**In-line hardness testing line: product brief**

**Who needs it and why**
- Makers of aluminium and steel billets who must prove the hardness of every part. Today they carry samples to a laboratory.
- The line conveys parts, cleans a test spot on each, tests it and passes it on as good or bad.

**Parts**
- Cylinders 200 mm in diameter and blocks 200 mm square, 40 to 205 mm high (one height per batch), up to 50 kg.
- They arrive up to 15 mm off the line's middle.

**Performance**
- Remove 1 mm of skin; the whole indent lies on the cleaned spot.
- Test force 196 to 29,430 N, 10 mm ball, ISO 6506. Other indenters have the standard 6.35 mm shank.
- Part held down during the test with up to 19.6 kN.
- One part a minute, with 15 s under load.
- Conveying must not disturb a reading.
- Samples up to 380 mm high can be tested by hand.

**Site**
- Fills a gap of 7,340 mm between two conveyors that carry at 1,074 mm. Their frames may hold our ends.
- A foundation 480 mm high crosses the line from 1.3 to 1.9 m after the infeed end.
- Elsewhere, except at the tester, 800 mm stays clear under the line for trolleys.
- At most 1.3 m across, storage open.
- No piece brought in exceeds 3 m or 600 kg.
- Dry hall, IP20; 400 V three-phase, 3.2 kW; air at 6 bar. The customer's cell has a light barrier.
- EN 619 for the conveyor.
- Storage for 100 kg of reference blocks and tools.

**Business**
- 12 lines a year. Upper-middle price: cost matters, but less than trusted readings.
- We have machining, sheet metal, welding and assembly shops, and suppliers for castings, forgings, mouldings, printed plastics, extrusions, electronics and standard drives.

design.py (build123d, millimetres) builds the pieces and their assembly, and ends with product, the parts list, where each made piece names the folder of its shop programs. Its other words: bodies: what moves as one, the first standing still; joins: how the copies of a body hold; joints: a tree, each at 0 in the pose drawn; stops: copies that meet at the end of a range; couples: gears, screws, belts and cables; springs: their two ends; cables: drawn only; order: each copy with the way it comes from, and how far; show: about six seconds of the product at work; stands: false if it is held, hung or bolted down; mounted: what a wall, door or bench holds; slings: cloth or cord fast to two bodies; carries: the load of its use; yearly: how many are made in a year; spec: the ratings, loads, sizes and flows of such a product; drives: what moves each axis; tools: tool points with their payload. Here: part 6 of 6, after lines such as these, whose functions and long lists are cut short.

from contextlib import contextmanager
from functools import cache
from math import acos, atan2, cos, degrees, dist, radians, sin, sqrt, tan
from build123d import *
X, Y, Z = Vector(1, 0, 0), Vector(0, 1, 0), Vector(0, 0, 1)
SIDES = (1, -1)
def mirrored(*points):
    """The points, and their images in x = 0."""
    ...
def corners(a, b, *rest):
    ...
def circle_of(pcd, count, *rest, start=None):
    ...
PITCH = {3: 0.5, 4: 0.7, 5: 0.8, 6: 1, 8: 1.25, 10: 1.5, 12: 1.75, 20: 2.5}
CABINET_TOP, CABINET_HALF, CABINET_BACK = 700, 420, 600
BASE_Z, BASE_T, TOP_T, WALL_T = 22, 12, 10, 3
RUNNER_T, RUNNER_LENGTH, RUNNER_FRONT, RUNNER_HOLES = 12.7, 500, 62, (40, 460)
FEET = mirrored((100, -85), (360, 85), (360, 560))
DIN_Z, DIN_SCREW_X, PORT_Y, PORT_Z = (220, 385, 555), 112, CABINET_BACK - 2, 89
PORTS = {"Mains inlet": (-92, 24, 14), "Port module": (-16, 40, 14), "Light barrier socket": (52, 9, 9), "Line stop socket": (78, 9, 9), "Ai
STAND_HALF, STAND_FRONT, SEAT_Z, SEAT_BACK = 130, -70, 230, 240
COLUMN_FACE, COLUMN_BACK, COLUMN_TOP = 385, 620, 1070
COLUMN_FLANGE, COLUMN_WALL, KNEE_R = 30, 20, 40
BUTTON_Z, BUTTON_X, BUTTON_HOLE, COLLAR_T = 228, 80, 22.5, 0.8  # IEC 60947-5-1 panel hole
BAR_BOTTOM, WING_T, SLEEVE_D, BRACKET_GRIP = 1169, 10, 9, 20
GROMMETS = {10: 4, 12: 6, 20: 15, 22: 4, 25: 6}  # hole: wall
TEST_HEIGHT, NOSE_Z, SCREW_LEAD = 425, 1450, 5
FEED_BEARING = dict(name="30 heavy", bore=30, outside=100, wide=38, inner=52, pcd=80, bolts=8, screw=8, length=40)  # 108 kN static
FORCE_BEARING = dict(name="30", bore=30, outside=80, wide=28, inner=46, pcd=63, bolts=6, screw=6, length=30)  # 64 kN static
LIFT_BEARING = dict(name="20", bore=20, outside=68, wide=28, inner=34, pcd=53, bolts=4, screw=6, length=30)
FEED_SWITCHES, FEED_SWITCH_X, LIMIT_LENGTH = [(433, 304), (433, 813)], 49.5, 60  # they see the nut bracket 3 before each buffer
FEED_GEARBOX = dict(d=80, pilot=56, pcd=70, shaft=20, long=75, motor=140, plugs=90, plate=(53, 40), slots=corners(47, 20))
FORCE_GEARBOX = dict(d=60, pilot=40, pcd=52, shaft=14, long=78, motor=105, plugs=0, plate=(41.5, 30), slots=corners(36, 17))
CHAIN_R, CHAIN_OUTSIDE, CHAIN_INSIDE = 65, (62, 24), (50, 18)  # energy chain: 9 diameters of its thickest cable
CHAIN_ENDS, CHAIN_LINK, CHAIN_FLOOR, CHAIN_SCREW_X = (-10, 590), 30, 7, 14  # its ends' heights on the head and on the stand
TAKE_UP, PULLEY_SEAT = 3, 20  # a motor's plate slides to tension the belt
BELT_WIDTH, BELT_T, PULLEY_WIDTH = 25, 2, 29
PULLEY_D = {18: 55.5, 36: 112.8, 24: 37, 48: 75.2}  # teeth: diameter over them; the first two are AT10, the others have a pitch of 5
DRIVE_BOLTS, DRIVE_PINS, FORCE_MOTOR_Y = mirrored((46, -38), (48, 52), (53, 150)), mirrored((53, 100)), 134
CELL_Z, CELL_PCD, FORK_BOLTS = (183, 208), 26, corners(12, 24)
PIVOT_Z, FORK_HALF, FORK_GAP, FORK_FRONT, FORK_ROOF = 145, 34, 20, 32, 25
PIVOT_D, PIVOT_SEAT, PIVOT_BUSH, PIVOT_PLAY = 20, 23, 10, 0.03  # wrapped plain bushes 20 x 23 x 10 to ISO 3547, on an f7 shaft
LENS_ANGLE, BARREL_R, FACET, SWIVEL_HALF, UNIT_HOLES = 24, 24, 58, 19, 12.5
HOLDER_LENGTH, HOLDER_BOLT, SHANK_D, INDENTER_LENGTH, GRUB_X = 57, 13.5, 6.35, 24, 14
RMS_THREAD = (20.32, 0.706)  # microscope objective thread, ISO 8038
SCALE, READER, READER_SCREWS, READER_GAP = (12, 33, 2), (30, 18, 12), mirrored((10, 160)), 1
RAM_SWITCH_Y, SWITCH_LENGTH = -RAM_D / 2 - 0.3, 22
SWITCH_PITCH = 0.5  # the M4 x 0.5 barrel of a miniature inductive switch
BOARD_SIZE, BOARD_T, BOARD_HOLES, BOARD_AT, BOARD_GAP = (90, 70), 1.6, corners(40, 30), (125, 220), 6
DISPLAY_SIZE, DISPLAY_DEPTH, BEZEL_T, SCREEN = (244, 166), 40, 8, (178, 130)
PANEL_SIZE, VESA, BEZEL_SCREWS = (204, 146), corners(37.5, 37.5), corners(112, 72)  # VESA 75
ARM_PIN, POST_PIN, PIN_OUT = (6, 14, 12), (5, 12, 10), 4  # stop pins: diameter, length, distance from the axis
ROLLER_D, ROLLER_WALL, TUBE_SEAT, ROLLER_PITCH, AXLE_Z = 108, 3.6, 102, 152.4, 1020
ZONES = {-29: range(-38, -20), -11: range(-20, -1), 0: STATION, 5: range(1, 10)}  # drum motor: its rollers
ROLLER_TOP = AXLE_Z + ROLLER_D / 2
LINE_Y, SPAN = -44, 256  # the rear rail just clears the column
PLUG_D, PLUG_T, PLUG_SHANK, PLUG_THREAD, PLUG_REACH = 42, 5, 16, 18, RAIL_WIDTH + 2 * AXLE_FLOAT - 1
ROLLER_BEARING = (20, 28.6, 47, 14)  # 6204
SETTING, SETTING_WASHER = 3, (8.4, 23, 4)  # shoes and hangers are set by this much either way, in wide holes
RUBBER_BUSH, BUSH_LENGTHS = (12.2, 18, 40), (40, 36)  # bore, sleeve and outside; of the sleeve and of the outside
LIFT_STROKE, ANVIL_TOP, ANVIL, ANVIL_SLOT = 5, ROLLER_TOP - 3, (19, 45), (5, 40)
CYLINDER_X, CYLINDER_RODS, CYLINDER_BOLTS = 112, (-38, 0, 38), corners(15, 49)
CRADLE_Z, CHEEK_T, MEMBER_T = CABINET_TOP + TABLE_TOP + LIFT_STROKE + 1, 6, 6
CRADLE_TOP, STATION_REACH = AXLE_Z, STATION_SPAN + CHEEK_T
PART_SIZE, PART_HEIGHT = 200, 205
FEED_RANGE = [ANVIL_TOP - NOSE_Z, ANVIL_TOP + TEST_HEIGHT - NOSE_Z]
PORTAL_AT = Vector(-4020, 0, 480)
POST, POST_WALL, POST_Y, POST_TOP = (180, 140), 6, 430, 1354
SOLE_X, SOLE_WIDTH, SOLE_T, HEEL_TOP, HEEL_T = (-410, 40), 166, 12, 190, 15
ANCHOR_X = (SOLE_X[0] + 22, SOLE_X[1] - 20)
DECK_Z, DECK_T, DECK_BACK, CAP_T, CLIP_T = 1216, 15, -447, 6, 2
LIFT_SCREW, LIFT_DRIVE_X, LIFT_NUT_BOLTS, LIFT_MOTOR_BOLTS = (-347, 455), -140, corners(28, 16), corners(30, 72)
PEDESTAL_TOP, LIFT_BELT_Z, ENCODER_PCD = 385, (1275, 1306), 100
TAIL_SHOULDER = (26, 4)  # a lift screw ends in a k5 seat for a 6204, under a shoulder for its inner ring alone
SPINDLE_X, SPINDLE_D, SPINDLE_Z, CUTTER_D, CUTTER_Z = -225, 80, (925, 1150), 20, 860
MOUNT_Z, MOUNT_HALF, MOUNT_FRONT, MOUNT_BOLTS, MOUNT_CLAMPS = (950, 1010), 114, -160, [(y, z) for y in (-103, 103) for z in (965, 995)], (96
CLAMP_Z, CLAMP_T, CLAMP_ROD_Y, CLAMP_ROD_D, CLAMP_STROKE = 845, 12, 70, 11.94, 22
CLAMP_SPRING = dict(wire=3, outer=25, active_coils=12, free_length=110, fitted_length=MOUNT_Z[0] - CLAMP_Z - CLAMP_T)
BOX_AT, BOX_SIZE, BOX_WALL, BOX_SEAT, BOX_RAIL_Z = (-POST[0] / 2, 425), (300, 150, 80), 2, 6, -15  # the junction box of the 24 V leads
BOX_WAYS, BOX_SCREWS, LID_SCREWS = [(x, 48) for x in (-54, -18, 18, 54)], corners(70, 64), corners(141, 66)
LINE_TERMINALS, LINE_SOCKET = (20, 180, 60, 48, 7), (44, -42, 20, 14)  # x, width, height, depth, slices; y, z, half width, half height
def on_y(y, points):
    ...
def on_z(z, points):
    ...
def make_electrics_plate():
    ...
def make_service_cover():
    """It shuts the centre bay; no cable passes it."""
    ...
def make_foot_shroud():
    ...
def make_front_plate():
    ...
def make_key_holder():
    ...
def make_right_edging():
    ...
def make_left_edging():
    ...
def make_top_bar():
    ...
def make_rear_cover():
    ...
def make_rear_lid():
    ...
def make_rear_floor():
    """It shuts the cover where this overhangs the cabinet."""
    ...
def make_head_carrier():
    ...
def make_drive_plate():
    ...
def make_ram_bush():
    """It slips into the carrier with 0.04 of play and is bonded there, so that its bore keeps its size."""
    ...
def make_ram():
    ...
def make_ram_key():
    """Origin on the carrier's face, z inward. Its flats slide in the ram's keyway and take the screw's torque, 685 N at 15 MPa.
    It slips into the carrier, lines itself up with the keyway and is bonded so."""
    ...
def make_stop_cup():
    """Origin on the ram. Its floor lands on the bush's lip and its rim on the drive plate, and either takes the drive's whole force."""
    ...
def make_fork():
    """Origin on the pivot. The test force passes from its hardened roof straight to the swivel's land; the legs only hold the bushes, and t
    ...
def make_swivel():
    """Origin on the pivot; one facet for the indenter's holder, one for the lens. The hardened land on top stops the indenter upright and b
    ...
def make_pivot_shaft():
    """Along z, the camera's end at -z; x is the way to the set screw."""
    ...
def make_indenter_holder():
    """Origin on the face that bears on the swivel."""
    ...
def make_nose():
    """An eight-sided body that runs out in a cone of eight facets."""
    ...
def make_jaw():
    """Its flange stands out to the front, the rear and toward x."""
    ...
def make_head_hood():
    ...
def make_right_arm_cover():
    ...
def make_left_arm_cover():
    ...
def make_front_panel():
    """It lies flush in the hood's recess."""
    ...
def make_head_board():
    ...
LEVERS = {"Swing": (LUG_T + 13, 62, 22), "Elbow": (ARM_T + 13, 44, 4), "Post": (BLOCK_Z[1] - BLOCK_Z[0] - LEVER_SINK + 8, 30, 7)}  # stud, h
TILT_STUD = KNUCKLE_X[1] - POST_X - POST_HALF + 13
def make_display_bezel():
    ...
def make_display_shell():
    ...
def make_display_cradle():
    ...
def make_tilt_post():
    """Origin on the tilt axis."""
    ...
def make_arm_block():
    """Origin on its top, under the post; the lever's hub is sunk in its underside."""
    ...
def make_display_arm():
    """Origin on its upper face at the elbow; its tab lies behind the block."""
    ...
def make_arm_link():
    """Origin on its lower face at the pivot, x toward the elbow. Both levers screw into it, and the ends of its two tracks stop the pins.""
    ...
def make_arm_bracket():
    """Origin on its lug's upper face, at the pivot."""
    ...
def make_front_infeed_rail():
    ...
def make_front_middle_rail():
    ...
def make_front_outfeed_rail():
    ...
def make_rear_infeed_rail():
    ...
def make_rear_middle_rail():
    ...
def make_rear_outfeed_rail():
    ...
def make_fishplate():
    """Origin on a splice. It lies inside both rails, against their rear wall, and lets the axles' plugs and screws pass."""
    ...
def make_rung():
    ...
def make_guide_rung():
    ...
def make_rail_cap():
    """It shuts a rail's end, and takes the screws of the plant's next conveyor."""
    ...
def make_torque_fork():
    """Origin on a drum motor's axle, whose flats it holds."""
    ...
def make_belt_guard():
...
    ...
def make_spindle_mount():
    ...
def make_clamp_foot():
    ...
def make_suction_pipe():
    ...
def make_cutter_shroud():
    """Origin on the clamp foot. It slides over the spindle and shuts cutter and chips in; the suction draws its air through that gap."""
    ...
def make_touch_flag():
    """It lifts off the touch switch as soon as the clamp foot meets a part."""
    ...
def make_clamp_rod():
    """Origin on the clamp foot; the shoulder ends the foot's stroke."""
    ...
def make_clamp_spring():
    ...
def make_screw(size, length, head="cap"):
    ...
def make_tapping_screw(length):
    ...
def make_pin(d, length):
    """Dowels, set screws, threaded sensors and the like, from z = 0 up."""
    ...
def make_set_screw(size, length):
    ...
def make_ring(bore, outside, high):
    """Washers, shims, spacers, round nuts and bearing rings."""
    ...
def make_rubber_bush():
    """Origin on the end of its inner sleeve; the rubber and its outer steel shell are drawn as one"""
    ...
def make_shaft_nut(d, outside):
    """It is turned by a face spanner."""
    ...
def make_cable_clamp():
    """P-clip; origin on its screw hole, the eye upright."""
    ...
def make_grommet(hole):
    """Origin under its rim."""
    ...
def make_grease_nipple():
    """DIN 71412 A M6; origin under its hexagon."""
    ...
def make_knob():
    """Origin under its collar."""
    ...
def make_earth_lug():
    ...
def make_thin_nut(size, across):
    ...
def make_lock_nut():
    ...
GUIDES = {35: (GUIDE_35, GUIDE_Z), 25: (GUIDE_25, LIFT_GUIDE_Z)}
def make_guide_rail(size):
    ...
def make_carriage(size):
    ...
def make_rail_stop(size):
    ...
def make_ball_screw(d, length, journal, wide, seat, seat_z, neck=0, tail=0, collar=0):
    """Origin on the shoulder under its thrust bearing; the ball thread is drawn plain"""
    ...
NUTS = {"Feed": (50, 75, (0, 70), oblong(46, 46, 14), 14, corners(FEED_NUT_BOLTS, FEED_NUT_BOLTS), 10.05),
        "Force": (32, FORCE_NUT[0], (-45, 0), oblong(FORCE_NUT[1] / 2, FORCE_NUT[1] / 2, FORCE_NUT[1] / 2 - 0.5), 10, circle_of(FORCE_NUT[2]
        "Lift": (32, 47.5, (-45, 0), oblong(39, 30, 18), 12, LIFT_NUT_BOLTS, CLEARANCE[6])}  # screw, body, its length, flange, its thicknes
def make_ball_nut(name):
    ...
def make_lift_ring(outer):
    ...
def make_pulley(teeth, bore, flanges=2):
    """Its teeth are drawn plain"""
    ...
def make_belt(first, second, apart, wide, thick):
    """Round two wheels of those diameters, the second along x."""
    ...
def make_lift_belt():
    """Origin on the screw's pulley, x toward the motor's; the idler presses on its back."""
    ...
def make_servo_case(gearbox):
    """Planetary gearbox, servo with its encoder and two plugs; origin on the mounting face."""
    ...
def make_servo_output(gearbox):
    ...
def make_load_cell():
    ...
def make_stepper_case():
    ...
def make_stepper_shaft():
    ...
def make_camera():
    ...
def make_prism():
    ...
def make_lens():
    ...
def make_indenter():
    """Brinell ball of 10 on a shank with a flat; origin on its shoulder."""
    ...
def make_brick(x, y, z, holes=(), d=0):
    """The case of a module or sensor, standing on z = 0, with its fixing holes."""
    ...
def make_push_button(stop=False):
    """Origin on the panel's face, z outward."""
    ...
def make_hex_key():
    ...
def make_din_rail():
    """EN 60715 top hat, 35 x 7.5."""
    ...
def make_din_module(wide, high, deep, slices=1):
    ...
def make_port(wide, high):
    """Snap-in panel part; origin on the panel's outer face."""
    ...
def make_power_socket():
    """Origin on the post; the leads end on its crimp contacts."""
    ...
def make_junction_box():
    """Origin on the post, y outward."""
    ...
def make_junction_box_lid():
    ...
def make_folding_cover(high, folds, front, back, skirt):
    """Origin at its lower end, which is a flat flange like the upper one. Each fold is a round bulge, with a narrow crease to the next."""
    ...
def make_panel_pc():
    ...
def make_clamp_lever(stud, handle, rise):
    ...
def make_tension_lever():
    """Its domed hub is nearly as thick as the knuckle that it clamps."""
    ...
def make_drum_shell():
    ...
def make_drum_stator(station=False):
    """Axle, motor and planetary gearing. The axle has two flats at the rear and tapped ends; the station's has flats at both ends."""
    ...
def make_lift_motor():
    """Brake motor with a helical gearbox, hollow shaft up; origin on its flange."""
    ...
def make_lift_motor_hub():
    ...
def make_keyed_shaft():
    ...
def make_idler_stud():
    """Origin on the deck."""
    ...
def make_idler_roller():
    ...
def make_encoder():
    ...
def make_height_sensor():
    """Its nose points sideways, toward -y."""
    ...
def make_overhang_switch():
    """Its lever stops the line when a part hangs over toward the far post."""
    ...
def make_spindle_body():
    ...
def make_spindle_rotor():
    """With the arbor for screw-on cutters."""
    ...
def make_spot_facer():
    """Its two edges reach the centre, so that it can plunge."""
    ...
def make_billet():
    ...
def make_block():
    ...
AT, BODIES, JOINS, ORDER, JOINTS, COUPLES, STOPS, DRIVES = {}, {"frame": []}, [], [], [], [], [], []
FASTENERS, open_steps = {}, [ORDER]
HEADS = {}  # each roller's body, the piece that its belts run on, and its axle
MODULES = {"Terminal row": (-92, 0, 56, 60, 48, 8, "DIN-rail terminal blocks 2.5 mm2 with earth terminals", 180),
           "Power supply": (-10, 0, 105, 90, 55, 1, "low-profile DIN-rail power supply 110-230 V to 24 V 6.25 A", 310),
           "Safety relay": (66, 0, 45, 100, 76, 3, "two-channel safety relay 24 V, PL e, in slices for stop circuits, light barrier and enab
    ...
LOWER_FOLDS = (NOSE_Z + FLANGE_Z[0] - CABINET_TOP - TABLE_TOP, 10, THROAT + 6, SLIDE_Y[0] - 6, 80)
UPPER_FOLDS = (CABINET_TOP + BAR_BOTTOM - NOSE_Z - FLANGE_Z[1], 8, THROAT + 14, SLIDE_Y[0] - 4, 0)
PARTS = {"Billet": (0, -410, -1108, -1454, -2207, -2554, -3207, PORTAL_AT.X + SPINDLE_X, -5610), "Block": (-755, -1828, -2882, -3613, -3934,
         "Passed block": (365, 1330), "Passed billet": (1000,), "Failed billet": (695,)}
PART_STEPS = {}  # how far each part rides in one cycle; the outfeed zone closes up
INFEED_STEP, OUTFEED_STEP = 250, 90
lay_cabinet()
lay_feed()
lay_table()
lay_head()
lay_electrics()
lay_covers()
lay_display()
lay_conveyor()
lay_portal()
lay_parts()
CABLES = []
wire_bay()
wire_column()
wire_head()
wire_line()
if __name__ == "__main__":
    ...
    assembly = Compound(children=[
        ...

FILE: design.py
        AT["Head carrier"][0] * make_head_carrier(),  # Head carrier-1
        AT["Ram bush"][0] * make_ram_bush(),  # Ram bush-1
        AT["Grease nipple"][0] * make_grease_nipple(),  # Grease nipple-1
        AT["Load cell"][0] * make_load_cell(),  # Load cell-1
        AT["Fork"][0] * make_fork(),  # Fork-1
        AT["Ram"][0] * make_ram(),  # Ram-1
        AT["Force screw"][0] * make_ball_screw(NUTS["Force"][0], 80, FORCE_BEARING["bore"], FORCE_BEARING["wide"], PULLEY_SEAT, 73, collar=42),  # Force screw-1
        AT["Force nut"][0] * make_ball_nut("Force"),  # Force nut-1
        *[place * make_screw(6, 20) for place in AT["Cap screw M6x20"]],  # Cap screw M6x20
        AT["Glass scale"][0] * make_brick(*SCALE),  # Glass scale-1
        AT["Swivel"][0] * make_swivel(),  # Swivel-1
        *[place * make_ring(PIVOT_D + 0.05, 28, FORK_GAP - SWIVEL_HALF) for place in AT["Shim"]],  # Shim
        *[place * make_ring(PIVOT_D + 0.04, PIVOT_SEAT + 0.06, PIVOT_BUSH) for place in AT["Pivot bush"]],  # Pivot bush
        AT["Pivot shaft"][0] * make_pivot_shaft(),  # Pivot shaft-1
        AT["Prism"][0] * make_prism(),  # Prism-1
        AT["Home switch"][0] * make_pin(4, 18),  # Home switch-1
        AT["Dowel 5x18"][0] * make_pin(5, 18),  # Dowel 5x18-1
        *[place * make_thin_nut(4, 7) for place in AT["Thin nut M4x0.5"]],  # Thin nut M4x0.5
        *[place * make_thin_nut(4, 7) for place in AT["Thin nut M4"]],  # Thin nut M4
        AT["Swivel stepper"][0] * make_stepper_case(),  # Swivel stepper-1
        AT["Swivel stepper shaft"][0] * make_stepper_shaft(),  # Swivel stepper shaft-1
        AT["Camera"][0] * make_camera(),  # Camera-1
        *[place * make_screw(3, 8) for place in AT["Cap screw M3x8"]],  # Cap screw M3x8
        AT["Set screw M4x20"][0] * make_set_screw(4, 20),  # Set screw M4x20-1
        AT["Indenter holder"][0] * make_indenter_holder(),  # Indenter holder-1
        *[place * make_screw(4, 14) for place in AT["Cap screw M4x14"]],  # Cap screw M4x14
        AT["Indenter"][0] * make_indenter(),  # Indenter-1
        AT["Set screw M4x6"][0] * make_set_screw(4, 6),  # Set screw M4x6-1
        AT["Lens"][0] * make_lens(),  # Lens-1
        AT["Ring light"][0] * make_ring(24, 29, 8),  # Ring light-1
        AT["Ram key"][0] * make_ram_key(),  # Ram key-1
        AT["Stop cup"][0] * make_stop_cup(),  # Stop cup-1
        *[place * make_screw(6, 25) for place in AT["Cap screw M6x25"]],  # Cap screw M6x25
        AT["Read head"][0] * make_brick(*READER, tuple((x, 0) for x, _ in READER_SCREWS), 3),  # Read head-1
        *[place * make_screw(3, 20) for place in AT["Cap screw M3x20"]],  # Cap screw M3x20
        *[place * make_screw(3, 16) for place in AT["Cap screw M3x16"]],  # Cap screw M3x16
        *[place * make_pin(4, SWITCH_LENGTH) for place in AT["Ram limit switch"]],  # Ram limit switch
        *[place * make_pin(6, 24) for place in AT["Dowel 6x24"]],  # Dowel 6x24
        AT["Drive plate"][0] * make_drive_plate(),  # Drive plate-1
        *[place * make_lift_ring(True) for place in AT["Thrust bearing 20 outer ring"]],  # Thrust bearing 20 outer ring
        *[place * make_lift_ring(False) for place in AT["Thrust bearing 20 inner ring"]],  # Thrust bearing 20 inner ring
        *[place * make_screw(10, 45) for place in AT["Cap screw M10x45"]],  # Cap screw M10x45
        *[place * make_shaft_nut(20, 34) for place in AT["Lock nut M20"]],  # Lock nut M20
        AT["Force gearmotor"][0] * make_servo_case(FORCE_GEARBOX),  # Force gearmotor-1
        AT["Force gearmotor shaft"][0] * make_servo_output(FORCE_GEARBOX),  # Force gearmotor shaft-1
        AT["Force screw pulley"][0] * make_pulley(48, PULLEY_SEAT),  # Force screw pulley-1
        AT["Force motor pulley"][0] * make_pulley(24, 14),  # Force motor pulley-1
        AT["Force belt"][0] * make_belt(PULLEY_D[48], PULLEY_D[24], FORCE_MOTOR_Y, BELT_WIDTH, BELT_T),  # Force belt-1
        *[place * make_pin(5, 16) for place in AT["Dowel 5x16"]],  # Dowel 5x16
        AT["Nose"][0] * make_nose(),  # Nose-1
        *[place * make_screw(6, 50) for place in AT["Cap screw M6x50"]],  # Cap screw M6x50
        *[place * make_jaw() for place in AT["Jaw"]],  # Jaw
        *[place * make_screw(4, 20) for place in AT["Cap screw M4x20"]],  # Cap screw M4x20
        *[place * make_ring(3.2, 6, BOARD_GAP) for place in AT["Board spacer"]],  # Board spacer
        AT["Head board"][0] * make_head_board(),  # Head board-1
        *[place * make_screw(12, 55) for place in AT["Cap screw M12x55"]],  # Cap screw M12x55
        AT["Right arm cover"][0] * make_right_arm_cover(),  # Right arm cover-1
        AT["Left arm cover"][0] * make_left_arm_cover(),  # Left arm cover-1
        AT["Head hood"][0] * make_head_hood(),  # Head hood-1
        AT["Front panel"][0] * make_front_panel(),  # Front panel-1
        *[place * make_screw(4, 12) for place in AT["Cap screw M4x12"]],  # Cap screw M4x12
        AT["Electrics plate"][0] * make_electrics_plate(),  # Electrics plate-1
        *[place * make_din_rail() for place in AT["DIN rail"]],  # DIN rail
        *[place * make_screw(5, 12) for place in AT["Cap screw M5x12"]],  # Cap screw M5x12
        AT["Terminal row"][0] * make_din_module(*MODULES["Terminal row"][2:6]),  # Terminal row-1
        AT["Power supply"][0] * make_din_module(*MODULES["Power supply"][2:6]),  # Power supply-1
        AT["Safety relay"][0] * make_din_module(*MODULES["Safety relay"][2:6]),  # Safety relay-1
        AT["Air valve"][0] * make_din_module(*MODULES["Air valve"][2:6]),  # Air valve-1
        AT["PLC"][0] * make_din_module(*MODULES["PLC"][2:6]),  # PLC-1
        AT["Feed drive"][0] * make_din_module(*MODULES["Feed drive"][2:6]),  # Feed drive-1
        AT["Force drive"][0] * make_din_module(*MODULES["Force drive"][2:6]),  # Force drive-1
        AT["Mains inlet"][0] * make_port(*PORTS["Mains inlet"][1:]),  # Mains inlet-1
        AT["Port module"][0] * make_port(*PORTS["Port module"][1:]),  # Port module-1
        AT["Light barrier socket"][0] * make_port(*PORTS["Light barrier socket"][1:]),  # Light barrier socket-1
        AT["Line stop socket"][0] * make_port(*PORTS["Line stop socket"][1:]),  # Line stop socket-1
        AT["Service cover"][0] * make_service_cover(),  # Service cover-1
        AT["Air inlet"][0] * make_port(*PORTS["Air inlet"][1:]),  # Air inlet-1
        *[place * make_ring(4.3, 8, 0.5) for place in AT["Earth lock washer"]],  # Earth lock washer
        *[place * make_earth_lug() for place in AT["Earth lug"]],  # Earth lug
        *[place * make_grommet(22) for place in AT["Grommet 22"]],  # Grommet 22
        AT["Foot shroud"][0] * make_foot_shroud(),  # Foot shroud-1
        *[place * make_screw(4, 10, "button") for place in AT["Button screw M4x10"]],  # Button screw M4x10
        AT["Key holder"][0] * make_key_holder(),  # Key holder-1
        AT["Hex key"][0] * make_hex_key(),  # Hex key-1
        AT["Front plate"][0] * make_front_plate(),  # Front plate-1
        *[place * make_push_button() for place in AT["Two-hand button"]],  # Two-hand button
        *[place * make_ring(22, 29, 6) for place in AT["Button nut"]],  # Button nut
        *[place * make_push_button(stop=True) for place in AT["Stop button"]],  # Stop button
        *[place * make_ring(22.3, 46, COLLAR_T) for place in AT["Stop collar"]],  # Stop collar
        AT["Right edging"][0] * make_right_edging(),  # Right edging-1
        AT["Arm bracket"][0] * make_arm_bracket(),  # Arm bracket-1
        *[place * make_ring(6.4, SLEEVE_D - 0.1, BRACKET_GRIP) for place in AT["Long sleeve"]],  # Long sleeve
        *[place * make_ring(6.4, 18, 1.6) for place in AT["Wide washer M6"]],  # Wide washer M6
        *[place * make_ring(6.4, SLEEVE_D - 0.1, WING_T) for place in AT["Short sleeve"]],  # Short sleeve
        *[place * make_screw(6, 20, "button") for place in AT["Button screw M6x20"]],  # Button screw M6x20
        AT["Top bar"][0] * make_top_bar(),  # Top bar-1
        AT["Left edging"][0] * make_left_edging(),  # Left edging-1
        AT["Lower folding cover"][0] * make_folding_cover(*LOWER_FOLDS),  # Lower folding cover-1
        AT["Upper folding cover"][0] * make_folding_cover(*UPPER_FOLDS),  # Upper folding cover-1
        AT["Rear cover"][0] * make_rear_cover(),  # Rear cover-1
        AT["Rear lid"][0] * make_rear_lid(),  # Rear lid-1
        AT["Rear floor"][0] * make_rear_floor(),  # Rear floor-1
        *[place * make_tapping_screw(13) for place in AT["Tapping screw 3.5x13"]],  # Tapping screw 3.5x13
        *[place * make_pin(*ARM_PIN[:2]) for place in AT["Dowel 6x14"]],  # Dowel 6x14
        AT["Dowel 5x12"][0] * make_pin(*POST_PIN[:2]),  # Dowel 5x12-1
        AT["Arm link"][0] * make_arm_link(),  # Arm link-1
        AT["Arm block"][0] * make_arm_block(),  # Arm block-1
        AT["Display arm"][0] * make_display_arm(),  # Display arm-1
        AT["Swing lever"][0] * make_clamp_lever(*LEVERS["Swing"]),  # Swing lever-1
        AT["Elbow lever"][0] * make_clamp_lever(*LEVERS["Elbow"]),  # Elbow lever-1
        AT["Tilt post"][0] * make_tilt_post(),  # Tilt post-1
        AT["Post lever"][0] * make_clamp_lever(*LEVERS["Post"]),  # Post lever-1
        AT["Display shell"][0] * make_display_shell(),  # Display shell-1
        AT["Panel PC"][0] * make_panel_pc(),  # Panel PC-1
        AT["Display bezel"][0] * make_display_bezel(),  # Display bezel-1
        AT["Display cradle"][0] * make_display_cradle(),  # Display cradle-1
        AT["Tilt lever"][0] * make_tension_lever(),  # Tilt lever-1
        AT["Front infeed rail"][0] * make_front_infeed_rail(),  # Front infeed rail-1
        AT["Front middle rail"][0] * make_front_middle_rail(),  # Front middle rail-1
        AT["Front outfeed rail"][0] * make_front_outfeed_rail(),  # Front outfeed rail-1
        *[place * make_bearer() for place in AT["Bearer"]],  # Bearer
        *[place * make_ring(*SETTING_WASHER) for place in AT["Wide washer M8"]],  # Wide washer M8
        *[place * make_rubber_bush() for place in AT["Rubber bush"]],  # Rubber bush
        *[place * make_ring(*RUBBER_BUSH[:2], BUSH_LENGTHS[0]) for place in AT["Bush sleeve"]],  # Bush sleeve
        *[place * make_rail_cap() for place in AT["Rail cap"]],  # Rail cap
        AT["Rear infeed rail"][0] * make_rear_infeed_rail(),  # Rear infeed rail-1
        AT["Rear middle rail"][0] * make_rear_middle_rail(),  # Rear middle rail-1
        AT["Rear outfeed rail"][0] * make_rear_outfeed_rail(),  # Rear outfeed rail-1
        *[place * make_torque_fork() for place in AT["Torque fork"]],  # Torque fork
        *[place * make_tapped_pad() for place in AT["Tapped pad"]],  # Tapped pad
        *[place * make_rung() for place in AT["Rung"]],  # Rung
        AT["Guide rung"][0] * make_guide_rung(),  # Guide rung-1
        *[place * make_fishplate() for place in AT["Fishplate"]],  # Fishplate
        *[place * make_grommet(10) for place in AT["Grommet 10"]],  # Grommet 10
        *[place * make_screw(12, 20) for place in AT["Cap screw M12x20"]],  # Cap screw M12x20
        *[place * make_roller_axle() for place in AT["Roller axle"]],  # Roller axle
        *[place * make_drum_stator() for place in AT["Drum motor stator"]],  # Drum motor stator
        *[place * make_drum_shell() for place in AT["Drum motor shell"]],  # Drum motor shell
        *[place * make_screw(10, 20) for place in AT["Cap screw M10x20"]],  # Cap screw M10x20
        *[place * make_axle_plug() for place in AT["Axle plug"]],  # Axle plug
        *[place * make_belt_guard() for place in AT["Belt guard"]],  # Belt guard
        *[place * make_blind_plug() for place in AT["Blind plug"]],  # Blind plug
        AT["Face plate"][0] * make_face_plate(),  # Face plate-1
        AT["Face stiffener"][0] * make_face_stiffener(),  # Face stiffener-1
        AT["Deck"][0] * make_deck(),  # Deck-1
        AT["Far post"][0] * make_far_post(),  # Far post-1
        *[place * make_sole_plate() for place in AT["Sole plate"]],  # Sole plate
        *[place * make_heel() for place in AT["Heel"]],  # Heel
        *[place * make_heel_plate() for place in AT["Heel plate"]],  # Heel plate
        *[place * make_pedestal_stay() for place in AT["Pedestal stay"]],  # Pedestal stay
        *[place * make_side_bar() for place in AT["Side bar"]],  # Side bar
        AT["Near post"][0] * make_near_post(),  # Near post-1
        *[place * make_rail_pad() for place in AT["Rail pad"]],  # Rail pad
        *[place * make_suction_pipe() for place in AT["Suction pipe"]],  # Suction pipe
        AT["Cap plate"][0] * make_cap_plate(),  # Cap plate-1
        AT["Hood baffle"][0] * make_hood_baffle(),  # Hood baffle-1
        *[place * make_cable_clip() for place in AT["Cable clip"]],  # Cable clip
        AT["Grommet 12"][0] * make_grommet(12),  # Grommet 12-1
        AT["Grommet 20"][0] * make_grommet(20),  # Grommet 20-1
        *[place * make_grommet(25) for place in AT["Grommet 25"]],  # Grommet 25
        AT["Lift gearmotor"][0] * make_lift_motor(),  # Lift gearmotor-1
        AT["Lift gearmotor hub"][0] * make_lift_motor_hub(),  # Lift gearmotor hub-1
        *[place * make_screw(8, 20) for place in AT["Cap screw M8x20"]],  # Cap screw M8x20
        *[place * make_guide_rail(25) for place in AT["Rail 25"]],  # Rail 25
        *[place * make_carriage(25) for place in AT["Carriage 25"]],  # Carriage 25
        *[place * make_rail_stop(25) for place in AT["Rail buffer 25"]],  # Rail buffer 25
        *[place * make_pedestal() for place in AT["Pedestal"]],  # Pedestal
        AT["Knob"][0] * make_knob(),  # Knob-1
        AT["Crossbeam"][0] * make_crossbeam(),  # Crossbeam-1
        *[place * make_upright() for place in AT["Upright"]],  # Upright
        AT["Switch plate"][0] * make_switch_plate(),  # Switch plate-1
        *[place * make_carriage_pad() for place in AT["Carriage pad"]],  # Carriage pad
        *[place * make_nut_pad() for place in AT["Nut pad"]],  # Nut pad
        *[place * make_end_plate() for place in AT["End plate"]],  # End plate
        *[place * make_ball_screw(NUTS["Lift"][0], DECK_Z + DECK_T - PEDESTAL_TOP - TAIL_SHOULDER[1], LIFT_BEARING["bore"], LIFT_BEARING["wide"], 14, 104, neck=40, tail=ROLLER_BEARING[3]) for place in AT["Lift screw"]],  # Lift screw
        *[place * make_ball_nut("Lift") for place in AT["Lift nut"]],  # Lift nut
        AT["Spindle mount"][0] * make_spindle_mount(),  # Spindle mount-1
        *[place * make_cable_clamp() for place in AT["Cable clamp"]],  # Cable clamp
        AT["Touch switch"][0] * make_pin(8, SWITCH_LENGTH),  # Touch switch-1
        *[place * make_screw(5, 10, "button") for place in AT["Button screw M5x10"]],  # Button screw M5x10
        AT["Spindle"][0] * make_spindle_body(),  # Spindle-1
        AT["Spindle rotor"][0] * make_spindle_rotor(),  # Spindle rotor-1
        *[place * make_screw(6, 45) for place in AT["Cap screw M6x45"]],  # Cap screw M6x45
        AT["Spot facer"][0] * make_spot_facer(),  # Spot facer-1
        AT["Clamp foot"][0] * make_clamp_foot(),  # Clamp foot-1
        AT["Cutter shroud"][0] * make_cutter_shroud(),  # Cutter shroud-1
        AT["Touch flag"][0] * make_touch_flag(),  # Touch flag-1
        *[place * make_clamp_rod() for place in AT["Clamp rod"]],  # Clamp rod
        *[place * make_clamp_spring() for place in AT["Clamp spring"]],  # Clamp spring
        *[place * make_ring(8.4, 16, 1.6) for place in AT["Washer M8"]],  # Washer M8
        *[place * make_lock_nut() for place in AT["Nut M8"]],  # Nut M8
        *[place * make_screw(6, 22) for place in AT["Cap screw M6x22"]],  # Cap screw M6x22
        AT["Portal sensor"][0] * make_pin(12, 45),  # Portal sensor-1
        AT["Overhang switch"][0] * make_overhang_switch(),  # Overhang switch-1
        *[place * make_screw(5, 25) for place in AT["Cap screw M5x25"]],  # Cap screw M5x25
        AT["Drive shaft"][0] * make_keyed_shaft(),  # Drive shaft-1
        *[place * make_pulley(48, 20) for place in AT["Lift drive pulley"]],  # Lift drive pulley
        *[place * make_slot_cover() for place in AT["Slot cover"]],  # Slot cover
        *[place * make_pulley(48, 14, flanges=1) for place in AT["Lift screw pulley"]],  # Lift screw pulley
        *[place * make_lift_belt() for place in AT["Lift belt"]],  # Lift belt
        *[place * make_idler_stud() for place in AT["Idler stud"]],  # Idler stud
        *[place * make_idler_roller() for place in AT["Idler roller"]],  # Idler roller
        *[place * make_screw(10, 30) for place in AT["Cap screw M10x30"]],  # Cap screw M10x30
        AT["Lift encoder"][0] * make_encoder(),  # Lift encoder-1
        AT["Top hood"][0] * make_top_hood(),  # Top hood-1
        AT["Back guard"][0] * make_back_guard(),  # Back guard-1
        AT["Height sensor"][0] * make_height_sensor(),  # Height sensor-1
        AT["Power socket"][0] * make_power_socket(),  # Power socket-1
        AT["Junction box"][0] * make_junction_box(),  # Junction box-1
        AT["Junction box lid"][0] * make_junction_box_lid(),  # Junction box lid-1
        AT["Line terminals"][0] * make_din_module(*LINE_TERMINALS[1:]),  # Line terminals-1
        AT["Line socket"][0] * make_port(*LINE_SOCKET[2:]),  # Line socket-1
        *[place * make_screw(5, 6, "button") for place in AT["Button screw M5x6"]],  # Button screw M5x6
        *[place * make_screw(5, 40) for place in AT["Cap screw M5x40"]],  # Cap screw M5x40
        AT["Far hanger"][0] * make_far_hanger(),  # Far hanger-1
        AT["Near hanger"][0] * make_near_hanger(),  # Near hanger-1
        *[place * make_screw(8, 25) for place in AT["Cap screw M8x25"]],  # Cap screw M8x25
        *[place * make_set_screw(12, 16) for place in AT["Set screw M12x16"]],  # Set screw M12x16
        *[place * make_billet() for place in AT["Billet"]],  # Billet
        *[place * make_block() for place in AT["Block"]],  # Block
        *[place * make_block() for place in AT["Passed block"]],  # Passed block
        AT["Failed billet"][0] * make_billet(),  # Failed billet-1
        AT["Passed billet"][0] * make_billet(),  # Passed billet-1
    ])

LIGHT, DARK, GREY, SILVER = "#d8d9d7 paint", "#5a6065 paint", "#838381 paint", "#b4b4b4 paint"
S235, S355, DC01, C45, CRMO, FREE, ALU = "mild steel S235", "structural steel S355", "steel DC01", "steel C45", "alloy steel 42CrMo4", "free-cutting steel 11SMnPb30", "aluminium 6061-T6"
MADE = [(S235, DARK, "Cabinet base", "Cabinet top", "Centre panel", "Inner wall", "Bay bar"), (S235, LIGHT, "Outer wall", "Kick plate", "Rim strip"), (DC01, LIGHT, "Service cover"),
        (DC01, "#c9cac8 paint", "Drawer skin", "Wing rib", "Drawer tray", "Front plate"), (DC01, GREY, "Drawer grip", "Top hood", "Hood baffle", "Slot cover", "Cable clip"), (DC01, DARK, "Foot shroud", "Hatch cover"), (DC01, "#26282a paint", "Back guard"),
        ("rubber NBR", "#3a3a38 rubber", "Mat"), ("cast iron", DARK, "Stand"), ("ductile iron", "#3a3d40 paint", "Head carrier"), ("galvanised steel DX51D", "zinc steel", "Electrics plate", "Chain bracket"),
        (C45, "blackened steel", "Top plate", "Feed motor plate", "Motor plate", "Slide", "Nut bracket", "Drive plate", "Table", "Anvil", "Nose", "Stop cup"), (CRMO, "steel", "Ram", "Ram key", "Pivot shaft", "Indenter holder"),
        (CRMO, "blackened steel", "Fork", "Swivel"), ("tool steel O1", "steel", "Jaw"), ("phosphor bronze", "bronze", "Ram bush"), ("FR4", "green", "Head board"),
        ("ABS V0", "#62686d plastic", "Right edging", "Left edging"), ("ABS V0", "#f0f1ef plastic", "Rear cover", "Rear lid", "Rear floor"),
        ("PA12", LIGHT, "Head hood", "Right arm cover", "Left arm cover", "Front panel"),  # flame-retardant grade
        ("PA12", "#eeeeec paint", "Top bar", "Display bezel", "Display shell"), ("PA12", "#26282a plastic", "Display cradle", "Key holder"),
        (C45, "#22262a paint", "Tilt post"), (ALU, "#22262a paint", "Arm bracket", "Arm link", "Arm block"), (ALU, SILVER, "Display arm"), (ALU, "aluminium", "Plain hub", "Belt hub", "Spindle mount"),
        (S355, SILVER, "Front infeed rail", "Front middle rail", "Front outfeed rail", "Rear infeed rail", "Rear middle rail", "Rear outfeed rail", "Fishplate"), (DC01, SILVER, "Belt guard"), (S355, GREY, "Near hanger", "Far hanger"),
        (S235, SILVER, "Torque fork", "Rung", "Guide rung", "Bearer", "Cradle member", "Cradle cheek", "Cradle bar", "Shoe pad", "Rail cap"),
        ("acetal (POM)", "#b4b4b4 plastic", "Glide"), ("stainless steel 304", "steel", "Centring shoe"),
        (S235, "zinc steel", "Roller tube", "Clamp foot", "Cutter shroud", "Touch flag", "Suction pipe"), (FREE, "zinc steel", "Roller axle", "Station axle", "Axle plug", "Blind plug", "Clamp rod"),
        (S235, GREY, "Near post", "Far post", "Sole plate", "Heel", "Heel plate", "Side bar", "Pedestal stay", "Deck", "Face stiffener", "Cap plate", "Crossbeam", "Upright", "End plate", "Tapped pad"),
        (S235, GREY, "Rail pad", "Carriage pad", "Nut pad", "Switch plate"),
        (FREE, GREY, "Pedestal"), (S235, "#ababab paint", "Face plate"), ("spring steel", "steel", "Clamp spring")]


def thread(male, d, points, way, length, pitch=None):
    return [{"male": male, "d": d, "pitch": pitch or PITCH[d], "from": Vector(p), "to": Vector(p) + way * length} for p in points]


def bought(name, grams, finish="steel", material="steel", *threads, **more):
    return {"bought": name, "grams": grams, "finish": finish, "material": material, **({"threads": sum(threads, [])} if threads else {}), **more}


ORIGIN, BLACK = [(0, 0, 0)], "black plastic"
PIECES = {name: {"folder": name.lower().replace(" ", "_"), "material": material, "finish": finish} for material, finish, *names in MADE for name in names}
PIECES["Axle plug"]["threads"] = thread(True, 10, [(0, 0, -PLUG_REACH - 2.5)], -Z, PLUG_THREAD - 2.5)
PIECES["Pedestal"]["threads"] = thread(True, 12, [(0, 0, -3)], -Z, HEEL_T - 3)
PIECES["Clamp rod"]["threads"] = thread(True, 8, [(0, 0, -2.5)], -Z, CLAMP_T - 3) + thread(True, 8, [(0, 0, MOUNT_Z[1] - CLAMP_Z - CLAMP_T + 2.5)], Z, 10.5)
AXLE_THREADS = [t for s in SIDES for t in thread(False, 10, [(0, 0, s * SPAN)], -s * Z, PLUG_THREAD + 3)]
PIECES["Roller axle"]["threads"] = AXLE_THREADS
PIECES["Cabinet base"]["threads"] = thread(False, 12, on_z(BASE_Z, FEET), Z, BASE_T)
PIECES["Sole plate"]["threads"] = thread(False, 12, [(x, 0, 0) for x in ANCHOR_X], Z, SOLE_T)
PIECES["Heel plate"]["threads"] = thread(False, 12, [(LIFT_SCREW[0], LIFT_SCREW[1] - POST_Y, HEEL_T / 2)], -Z, HEEL_T)
PIECES["Clamp foot"]["threads"] = thread(False, 8, [(0, s * CLAMP_ROD_Y, 0) for s in SIDES], Z, CLAMP_T)
PIECES.update({name: {"bought": standard} for name, standard in FASTENERS.items()})
PIECES["Dowel 12x40"] = bought("hardened dowel pin ISO 8734 12 x 40", 35)  # two of them carry the head's 49 kN in shear
PIECES["Dowel 5x18"] = bought("hardened dowel pin ISO 8734 5 x 18", 2.8)  # it stops the lens against the stepper alone, 80 N

PIECES.update({f"Bearing 6204 {ring} ring": {"bought": "BEARING 6204"} for ring in ("outer", "inner")})
PIECES.update({name: bought(spec[6], spec[7], "#8c9094 plastic", "PC") for name, spec in MODULES.items()})
for size, (guide, ends) in GUIDES.items():
    PIECES[f"Rail {size}"] = bought(f"profile rail {guide['series']}R{size} x {ends[1] - ends[0]:.0f}", {35: 4700, 25: 2000}[size])
    PIECES[f"Carriage {size}"] = bought(f"preloaded {'roller' if size == 35 else 'ball'} carriage {guide['series']}H{size}CA with wipers", {35: 1570, 25: 510}[size], "steel", "steel", thread(False, guide["screw"], on_y(-guide["high"], corners(guide["holes"] / 2, guide["holes"] / 2)), Y, guide["thread"]))
    PIECES[f"Rail buffer {size}"] = bought(f"end buffer for profile rail {size}", size, BLACK, "PA6")
for name, bearing, static, grams in (("Feed", FEED_BEARING, 115, (11200, 1900)), ("Force", FORCE_BEARING, 70, (850, 600)), ("Lift", LIFT_BEARING, 40, (5100, 560))):
    text, journal, (outside, wide) = f"ball screw {NUTS[name][0]} x 5 with flanged nut, {static} kN static", bearing["bore"], (bearing["outside"], bearing["wide"])
    PIECES[name + " screw"] = bought(text, grams[0], "steel", "steel", thread(True, journal, [(0, 0, wide - 1)], Z, 17, 1.5 if journal > 20 else 1))
    PIECES[name + " nut"] = bought(text, grams[1])
    PIECES[f"Lock nut M{journal}"] = bought(f"precision lock nut M{journal} with face holes and locking pins", 3 * journal, "blackened steel", "steel", thread(False, journal, ORIGIN, Z, 12, 1.5 if journal > 20 else 1))
    for ring, share in (("outer", 0.8), ("inner", 0.2)):
        PIECES[f"Thrust bearing {bearing['name']} {ring} ring"] = bought(f"double-row angular contact thrust bearing ZKLF {journal}{outside}-2RS", round(share * outside ** 2 * wide / 225))
for name, profile, teeth, bore in (("Feed screw", "AT10", 36, PULLEY_SEAT), ("Feed motor", "AT10", 18, FEED_GEARBOX["shaft"]), ("Force screw", "AT5", 48, PULLEY_SEAT), ("Force motor", "AT5", 24, FORCE_GEARBOX["shaft"]),
                                   ("Lift screw", "HTD 5M", 48, 14), ("Lift drive", "HTD 5M", 48, 20)):
    PIECES[name + " pulley"] = bought(f"toothed pulley {profile}, {teeth} teeth, keyed bore {bore}", round(PULLEY_D[teeth] ** 2 / 17), "aluminium", "aluminium", thread(False, 5, [(bore / 2, 0, PULLEY_WIDTH / 2)], X, (PULLEY_D[teeth] - bore) / 2))
for name, gearbox, text, grams in (("Feed", FEED_GEARBOX, "servo gearmotor 230 V 750 W 2.39 N m 6000 rpm with 3.2 N m brake, absolute encoder and 10:1 planetary gearbox", (5000, 330)),
                                   ("Force", FORCE_GEARBOX, "servo gearmotor 230 V 200 W 0.64 N m with absolute encoder and 25:1 planetary gearbox", (2100, 220))):
    PIECES[name + " gearmotor"] = bought(text, grams[0], "#2b2d30 paint", "aluminium", thread(False, 5, circle_of(gearbox["pcd"], 4, 0), -Z, 10))
    PIECES[name + " gearmotor shaft"] = bought(text, grams[1])
for name, reach, threads in (("Drum motor", SPAN, [AXLE_THREADS]), ("Station drum motor", STATION_REACH, [])):
    text = f"drum motor 108 x {2 * reach}, 24 V 50 W, planetary gearing, 0.2 m/s, with built-in positioning driver and encoder on CANopen"
    PIECES[name + " stator"] = bought(text, 4200, "steel", "steel", *threads)
    PIECES[name + " shell"] = bought(text, 5200, "zinc steel")
for name, (stud, *_) in {**LEVERS, "Tilt": (TILT_STUD,)}.items():
    PIECES[name + " lever"] = bought(f"adjustable clamp lever M8 x {stud}", 70 + 90 * (name == "Tilt"), BLACK, "zinc", thread(True, 8, [(0, 0, -stud)], Z, 18))
for name in PARTS:
    colour = {"Passed": "#5fcf5f", "Failed": "#f06a6a"}.get(name.split()[0], "#a8a8a8")
    PIECES[name] = bought(f"aluminium {name.split()[-1].lower()} to be tested", 17400 if "illet" in name else 22100, colour + " paint", "aluminium", prop=True)
RUNNER, CYLINDER, STEPPER = "ball-bearing drawer slide 45 x 500 with hold-in detent", "guided compact air cylinder 40 x 5, single-acting", "geared stepper motor 28 mm 24 V 0.7 A, planetary gearbox 27:1"
RUBBER, JUNCTION_BOX = "rubber-metal bush 12 x 40 x 36/40, radially 5 kN/mm and 4.5 kN", "junction box 300 x 150 x 80 with lid, bored for rear entry"
CHAIN = f"energy chain 50 x 18 inside, radius {CHAIN_R}, with dividers and two strain-relief end links"
IDLER = "tension roller 40 x 60 with ball bearings, on a stud M10"
LIFT_MOTOR, SPINDLE = "geared motor IEC 63 with brake, 400 V 0.18 kW, helical 10:1, hollow shaft", "permanent-magnet servo spindle 80 mm, 400 V 2.2 kW 3.5 N m at 6000 rpm, 10.5 peak, self-cooled for short-time duty, with M10 arbor"
PIECES.update({
    "Levelling foot": bought("levelling foot 60 x M12", 190, "zinc steel", "steel", thread(True, 12, [(0, 0, 14)], Z, 38)),
    "Runner channel": bought(RUNNER, 300, "zinc steel", "steel", thread(False, 4, [(0, y, 0) for y in RUNNER_HOLES], X, 3)),
    "Runner bar": bought(RUNNER, 230, "zinc steel", "steel", thread(False, 4, [(RUNNER_T, y, 0) for y in RUNNER_HOLES], -X, 6.5)),
    "Clamp load cell": bought("ring load cell 100 kN, 52 x 80 x 21, strain gauges, screened six-wire lead", 430, "steel", "stainless steel"),
    "Grease nipple": bought("grease nipple DIN 71412 A M6", 3, "zinc steel", "steel", thread(True, 6, ORIGIN, -Z, 5.5)),
    "Shoulder screw": bought("shoulder screw ISO 7379 10 x 30, M8", 33, "blackened steel", "steel", thread(True, 8, [(0, 0, -30)], -Z, 13)),
    "Idler stud": bought(IDLER, 380, "zinc steel", "steel", thread(False, 10, ORIGIN, Z, 18)), "Idler roller": bought(IDLER, 300, "zinc steel"),
    "Feed belt": bought("steel-cord polyurethane toothed belt 25 AT10/660", 100, "grey rubber", "TPU"),  # it pulls 760 N; its teeth in mesh bear 1470
    "Force belt": bought("steel-cord polyurethane toothed belt 25 AT5/450", 40, "grey rubber", "TPU"),  # it pulls 680 N; its teeth in mesh bear 970
    "Lift belt": bought("toothed belt HTD 1250-5M-25", 120, "black rubber", "rubber"), "Roller belt": bought("elastic ribbed belt 4PJ486", 14, "#77797a rubber", "rubber"),  # its ribs are drawn plain
    "Limit switch": bought("inductive switch M12 24 V, 2 mm range", 35, "chrome", "brass", thread(True, 12, ORIGIN, Z, LIMIT_LENGTH, 1)),
    "Portal sensor": bought("laser sensor M12 24 V with background suppression, 400 mm range", 30, "chrome", "brass", thread(True, 12, ORIGIN, Z, 45, 1)),
    "Touch switch": bought("inductive switch M8 24 V, flush, 1.5 mm range", 9, "chrome", "brass", thread(True, 8, ORIGIN, Z, SWITCH_LENGTH, 1)),
    "Ram limit switch": bought("inductive switch M4x0.5 24 V, flush, 1 mm range", 1.6, "chrome", "steel", thread(True, 4, ORIGIN, Z, SWITCH_LENGTH, SWITCH_PITCH)),
    "Part sensor": bought("laser sensor 24 V with background suppression, 400 mm range", 20, "#5a6065 plastic", "PC"),
    "Home switch": bought("inductive switch M4x0.5 24 V", 1.3, "chrome", "steel", thread(True, 4, ORIGIN, Z, 18, SWITCH_PITCH)),
    "Load cell": bought("strain-gauge load cell 30 kN, safe to 45 kN, screened six-wire lead", 620, "blackened steel", "steel", thread(False, 5, circle_of(CELL_PCD, 4, CELL_Z[1] - CELL_Z[0]), -Z, 11), thread(False, 5, on_z(0, FORK_BOLTS), Z, 12)),
    "Glass scale": bought("glass scale 12 x 33", 2, "clear", "glass"), "Prism": bought("rod mirror 45 degrees, 9 mm", 1, "clear", "glass"),
    "Read head": bought("optical read head 5 V, 0.05 um, RS-422", 15, BLACK, "aluminium", thread(False, 3, [(x, 0, 0) for x, _ in READER_SCREWS], Z, READER[2])),
    "Pivot bush": bought("steel-backed PTFE plain bush 20 x 23 x 10", 7), "Shim": bought("shim ring DIN 988 20 x 28 x 1", 2.3), "Board spacer": bought("nylon spacer 3.2 x 6 x 6", 0.2, "white plastic", "PA6"),
    "Swivel stepper": bought(STEPPER, 190, "#2b2d30 paint"), "Swivel stepper shaft": bought(STEPPER, 15),
    "Camera": bought("USB camera 5 V with tube lens and coaxial LED", 110, "#2b2d30 paint", "aluminium"),
    "Lens": bought("objective 2.5x, RMS thread", 90, "#2b2d30 paint", "brass", thread(True, RMS_THREAD[0], ORIGIN, Z, 5, RMS_THREAD[1])),
    "Ring light": bought("clip-on LED ring light 24 V 1 W", 8, BLACK, "PC"), "Indenter": bought("Brinell indenter, carbide ball 10 mm, shank 6.35", 35, "blackened steel"),
    "Lift cylinder": bought(CYLINDER, 800, "aluminium", "aluminium", thread(False, 5, on_z(0, CYLINDER_BOLTS), -Z, 12)),
    "Lift cylinder rods": bought(CYLINDER, 220, "steel", "steel", thread(False, 6, [(0, y, CRADLE_Z - CABINET_TOP - SEAT_Z) for y in CYLINDER_RODS[::2]], -Z, 12)),
    "Stop button": bought("emergency stop button 22 mm, two channels, 24 V", 60, "#e2583a plastic", "PC", thread(True, 22, ORIGIN, -Z, 14, 1.5)),
    "Two-hand button": bought("push button 22 mm 24 V", 35, "#a0a0a0 plastic", "PC", thread(True, 22, ORIGIN, -Z, 14, 1.5)),
    "Button nut": bought("ring nut M22 x 1.5", 3, BLACK, "PA6", thread(False, 22, ORIGIN, Z, 6, 1.5)),
    "Stop collar": bought("yellow collar for an emergency stop, 22 x 46", 1.2, "#e3c21c plastic", "PC"),
    "Corner cap": bought("self-adhesive rubber buffer 26 x 14 x 5", 2, "black rubber", "rubber"), "Knob": bought("knob screw 25, M6 x 10", 14, BLACK, "PA6", thread(True, 6, ORIGIN, -Z, 10)),
    "Hex key": bought("T-handle hex key 5 mm", 40, "blackened steel"), "DIN rail": bought("DIN rail 35 x 7.5 x 244", 80, "zinc steel"),
    "Mains inlet": bought("IEC C14 inlet 230 V with switch, filter and 6.3 A slow fuse", 70, BLACK, "PA6"),
    "Port module": bought("snap-in port module: Ethernet, USB and RS232", 60, BLACK, "PC"), "Air inlet": bought("snap-in bulkhead push-in fitting 6 mm", 10, BLACK, "PA6"),
    "Lower folding cover": bought("folding way cover 256 wide, 10 round folds", 240, "#2e2e2e fabric", "fabric"), "Upper folding cover": bought("folding way cover 256 wide, 8 round folds", 140, "#141414 fabric", "fabric"),
    "Panel PC": bought("open-frame touch panel PC 8.4 inch 24 V 20 W", 900, "white plastic", "aluminium", thread(False, 4, on_z(3 - DISPLAY_DEPTH, VESA), Z, 9)),
    "Lift gearmotor": bought(LIFT_MOTOR, 10500, "#a9a9a9 paint", "aluminium"), "Lift gearmotor hub": bought(LIFT_MOTOR, 500), "Drive shaft": bought("keyed shaft 20 x 234", 580),
    "Lift encoder": bought("multi-turn hollow-shaft encoder 24 V with its own support bearing", 900, "#b4b4ba paint", "aluminium"),
    "Height sensor": bought("laser distance sensor 24 V, 100 to 600 mm", 90, "#b8b8b8 paint", "zinc"), "Overhang switch": bought("limit switch 24 V with rod lever", 300, GREY, "zinc"),
    **dict.fromkeys(("Light barrier socket", "Line stop socket"), bought("snap-in panel socket M12, 8 poles, 24 V, for a two-channel safety circuit", 15, BLACK, "PA6")),
    "Power socket": bought("surface-mounted multipole socket 400 V 16 A, 10 poles and earth, crimp contacts, open at the rear", 400, GREY, "aluminium"),
    "Junction box": bought(JUNCTION_BOX, 1100, GREY, "aluminium", thread(False, 4, on_y(BOX_SIZE[2] - BOX_WALL, LID_SCREWS), -Y, 10), thread(False, 5, mirrored((DIN_SCREW_X, 0, BOX_RAIL_Z)), Y, BOX_SEAT)),
    "Junction box lid": bought(JUNCTION_BOX, 250, GREY, "aluminium"), "Line terminals": bought("row of 35 double-deck DIN-rail terminal blocks 2.5 mm2 in seven groups, 24 V, four of them with a slow 4 A fuse", 380, "#8c9094 plastic", "PA6"),
    "Line socket": bought("snap-in modular multipole socket 24 V, with two poles of 20 A and 40 for signals", 60, BLACK, "PC"),
    "Energy chain": bought(CHAIN, 310, BLACK, "PA6", thread(False, 4, mirrored((CHAIN_SCREW_X, COLUMN_BACK - COLUMN_WALL, CHAIN_ENDS[1] - CHAIN_LINK / 2)), -Y, CHAIN_FLOOR)),
    "Energy chain end": bought(CHAIN, 20, BLACK, "PA6"),
    "Rubber bush": bought(RUBBER, 85, "black rubber", "rubber"), "Bush sleeve": bought(RUBBER, 43, "zinc steel"), "Wide washer M8": bought("hardened clamping washer DIN 6340 M8", 11, "blackened steel"),
    "Spindle": bought(SPINDLE, 4700, "chrome"), "Spindle rotor": bought(SPINDLE, 1800, "steel", "steel", thread(False, 10, [(0, 0, SPINDLE_Z[0] - 40)], Z, 24)),
    "Spot facer": bought("screw-on spot facer 20 mm, two centre-cutting inserts, M10", 60, "blackened steel", "steel", thread(True, 10, [(0, 0, SPINDLE_Z[0] - 40)], Z, 20)),
    "Earth lug": bought("crimp ring lug M4 for the earth wire", 1.5, "tin", "copper"), "Earth lock washer": bought("toothed lock washer DIN 6797 M4", 0.15),
    "Short sleeve": bought("steel spacer sleeve 6.4 x 9 x 10", 2.4, "zinc steel"), "Long sleeve": bought("steel spacer sleeve 6.4 x 9 x 20", 4.8, "zinc steel"),
    "Cable clamp": bought("rubber-lined P-clip cable clamp 14 mm", 8, "zinc steel"), "Cable grip": bought("split strain-relief insert for a hole of 22, up to four cables of 4 to 7", 6, "black rubber", "rubber"),
    **{f"Grommet {hole}": bought(f"slit push-in cable grommet for a hole of {hole}", 2, "black rubber", "rubber") for hole in GROMMETS},
    **{f"Thin nut {size}": {"bought": f"ISO4035 {size}"} for size in ("M4", "M4x0.5", "M8x1", "M12", "M12x1")},
    "Wide washer M6": bought("wide washer ISO 7093 M6", 2.8, "zinc steel"), "Washer M8": {"bought": "ISO7089 M8"}, "Nut M8": {"bought": "ISO7040 M8"}})

SPRINGS = [{"copy": f"Clamp spring-{k}", "from": ["part clamp", place.position], "to": ["portal lift", place.position + Z * CLAMP_SPRING["fitted_length"]]} for k, place in enumerate(AT["Clamp spring"], 1)]

SET_DOWN = ANVIL_TOP - ROLLER_TOP
CLAMPED, FOOT_DOWN = ANVIL_TOP + PART_HEIGHT - NOSE_Z, ROLLER_TOP + PART_HEIGHT - PORTAL_AT.Z - CLAMP_Z
INDENT, CUT_DOWN = FACET + HOLDER_LENGTH + INDENTER_LENGTH - PIVOT_Z, CLAMP_Z - CUTTER_Z
SHOW = [{"move": {"station lift": SET_DOWN, "head feed": CLAMPED, "portal lift": FOOT_DOWN, "milling spindle": 720}, "seconds": 1.4},
        {"move": {"portal lift": FOOT_DOWN + CUT_DOWN, "part clamp": -CUT_DOWN, "milling spindle": 1800}, "seconds": 0.7},
        {"move": {"portal lift": FOOT_DOWN, "part clamp": 0, "milling spindle": 2340}, "seconds": 0.4},
        {"move": {"portal lift": 0, "milling spindle": 2520}, "seconds": 0.4},
        {"move": {"force ram": INDENT}, "seconds": 0.6},  # spindle and rollers stand still from here until the indent is read
        {"move": {"force ram": 0}, "seconds": 0.4},
        {"move": {"tool swivel": LENS_ANGLE}, "seconds": 0.6},
        {"move": {"tool swivel": 0, "head feed": FEED_RANGE[1] - 6, "station lift": 0}, "seconds": 1.1},
        {"move": {**PART_STEPS, **{HEADS[k][0]: degrees((OUTFEED_STEP if k > 0 else INFEED_STEP) / (ROLLER_D / 2)) for k in ZONES}}, "seconds": 1.3}]

product = {
    "name": "In-line hardness testing line", "yearly": 12,
    "pieces": PIECES, "bodies": BODIES, "joins": JOINS, "joints": JOINTS, "stops": STOPS, "couples": COUPLES, "drives": DRIVES, "springs": SPRINGS, "order": ORDER,
    "slings": [["Lower folding cover-1", "frame", "head feed"], ["Upper folding cover-1", "frame", "head feed"]],  # pleated covers that fold with the head
    "tools": [{"on": "Indenter-1", "at": [0, 0, NOSE_Z + PIVOT_Z - FACET - HOLDER_LENGTH - INDENTER_LENGTH], "payload_kg": 0},
              {"on": "Cradle member-1", "at": [0, 0, ROLLER_TOP], "payload_kg": 50}],  # the part on the station's rollers
    "show": SHOW,
    # The electrics stand in the cabinet's centre bay, behind the service cover.
    # Mains 230 V (or 110 V, with the head feed at half speed), 6.3 A fuse in the inlet > terminal row > 24 V 6.25 A supply (3.5 A drawn), feed drive (4.4 A to the motor, limited to 4.9),
    # force drive (1.6 A, limited to 1.8). The feed gives full force only at a creep, so the tester draws under 600 W.
    # 24 V > PLC, safety relay, air valve, panel PC and head board; a switching regulator on the head board makes 5 V for the read head (0.2 A of its 1 A, 0.2 W lost).
    # Feed motor and brake: feed drive, 8 mm cable; its encoder: 6 mm cable. Force motor: force drive, 7 mm cable; its encoder: 6 mm cable.
    # The head's six cables are of a kind for constant flexing and roll in the energy chain.
    # Load cell and clamp load cell: each has its own screened six-wire lead (5 V excitation, sense, signal) to a ratiometric bridge module, in the grips away from the motor leads.
    # Camera: 4 mm USB cable to the panel PC, which feeds it 5 V and measures the indent. Panel PC: 7 mm cable with 24 V and Ethernet from the PLC.
    # Stepper (0.7 A), ring light, read head (RS-422), home and ram switches: head board > 7 mm multicore of screened pairs > the PLC's stepper, counter and input modules.
    # Feed limit switches and part sensor: PLC inputs. The sensor's beam crosses the line; from the part's rear edge the station's encoder counts the last 42 mm, at a creep.
    # Safety relay, which takes the torque off both drives and drops the brake: stop button, the two buttons, which enable set-up moves at 2 mm/s, and two sockets that are wired
    # straight to it, each with two channels: the cell's light barrier (needed for the automatic cycle) and the line's stop circuit. The PLC only reads the relay's state.
    # The port module carries data alone.
    # Line cabinet, left out. Through the junction box, 24 V only: 20 A for four drum motors (8.3 A, 16.7 A peak), each lead with supply and CANopen for its built-in driver and encoder;
    # inputs for lift encoder, two limit switches, overhang switch, and portal and height sensor. The outfeed zone runs only on the release of the plant's next conveyor.
    # Through the power socket, 400 V: inverter for the lift motor with brake (0.6 A), servo drive for the spindle (4.5 A, 13.5 A peak), both with safe torque off.
    # Touch switch: it zeroes the depth of cut on the part's top, and the spindle runs only while it reports the shroud seated. The height sensor then tells the head where to start creeping.
    # The portal's two stop buttons cut lift, spindle and drum motors; the two stop circuits are linked through the line stop socket.
    # Earth: inlet > terminal row > studs on the electrics plate and on the cabinet; power socket > studs on the far post and on the spindle mount.
    # Air, 6 bar: inlet > valve > both lift cylinders; with the valve off they vent through it and the part lies on the anvil.
    "cables": CABLES,
    "carries": [{"on": ["Anvil-1"], "newtons": 49000}],
    # Supply of the whole line: 400 V three-phase for spindle (2200 W) and lift (180), 24 V for the drum motors (200), and one phase, 230 V, for the tester (600).
    "spec": {"grams": 1370000, "volts": 400, "watts": 3200, "ip": 20,
             "loads": [{"on": "Indenter-1", "newtons": 29430, "way": Z}, *[{"on": f"Jaw-{k}", "newtons": 19614 / 2, "way": Z} for k in (1, 2)]]},
    "stands": False, "mounted": ["Sole plate-1", "Sole plate-2"],  # the portal is anchored; the cabinet stands on its six feet
}
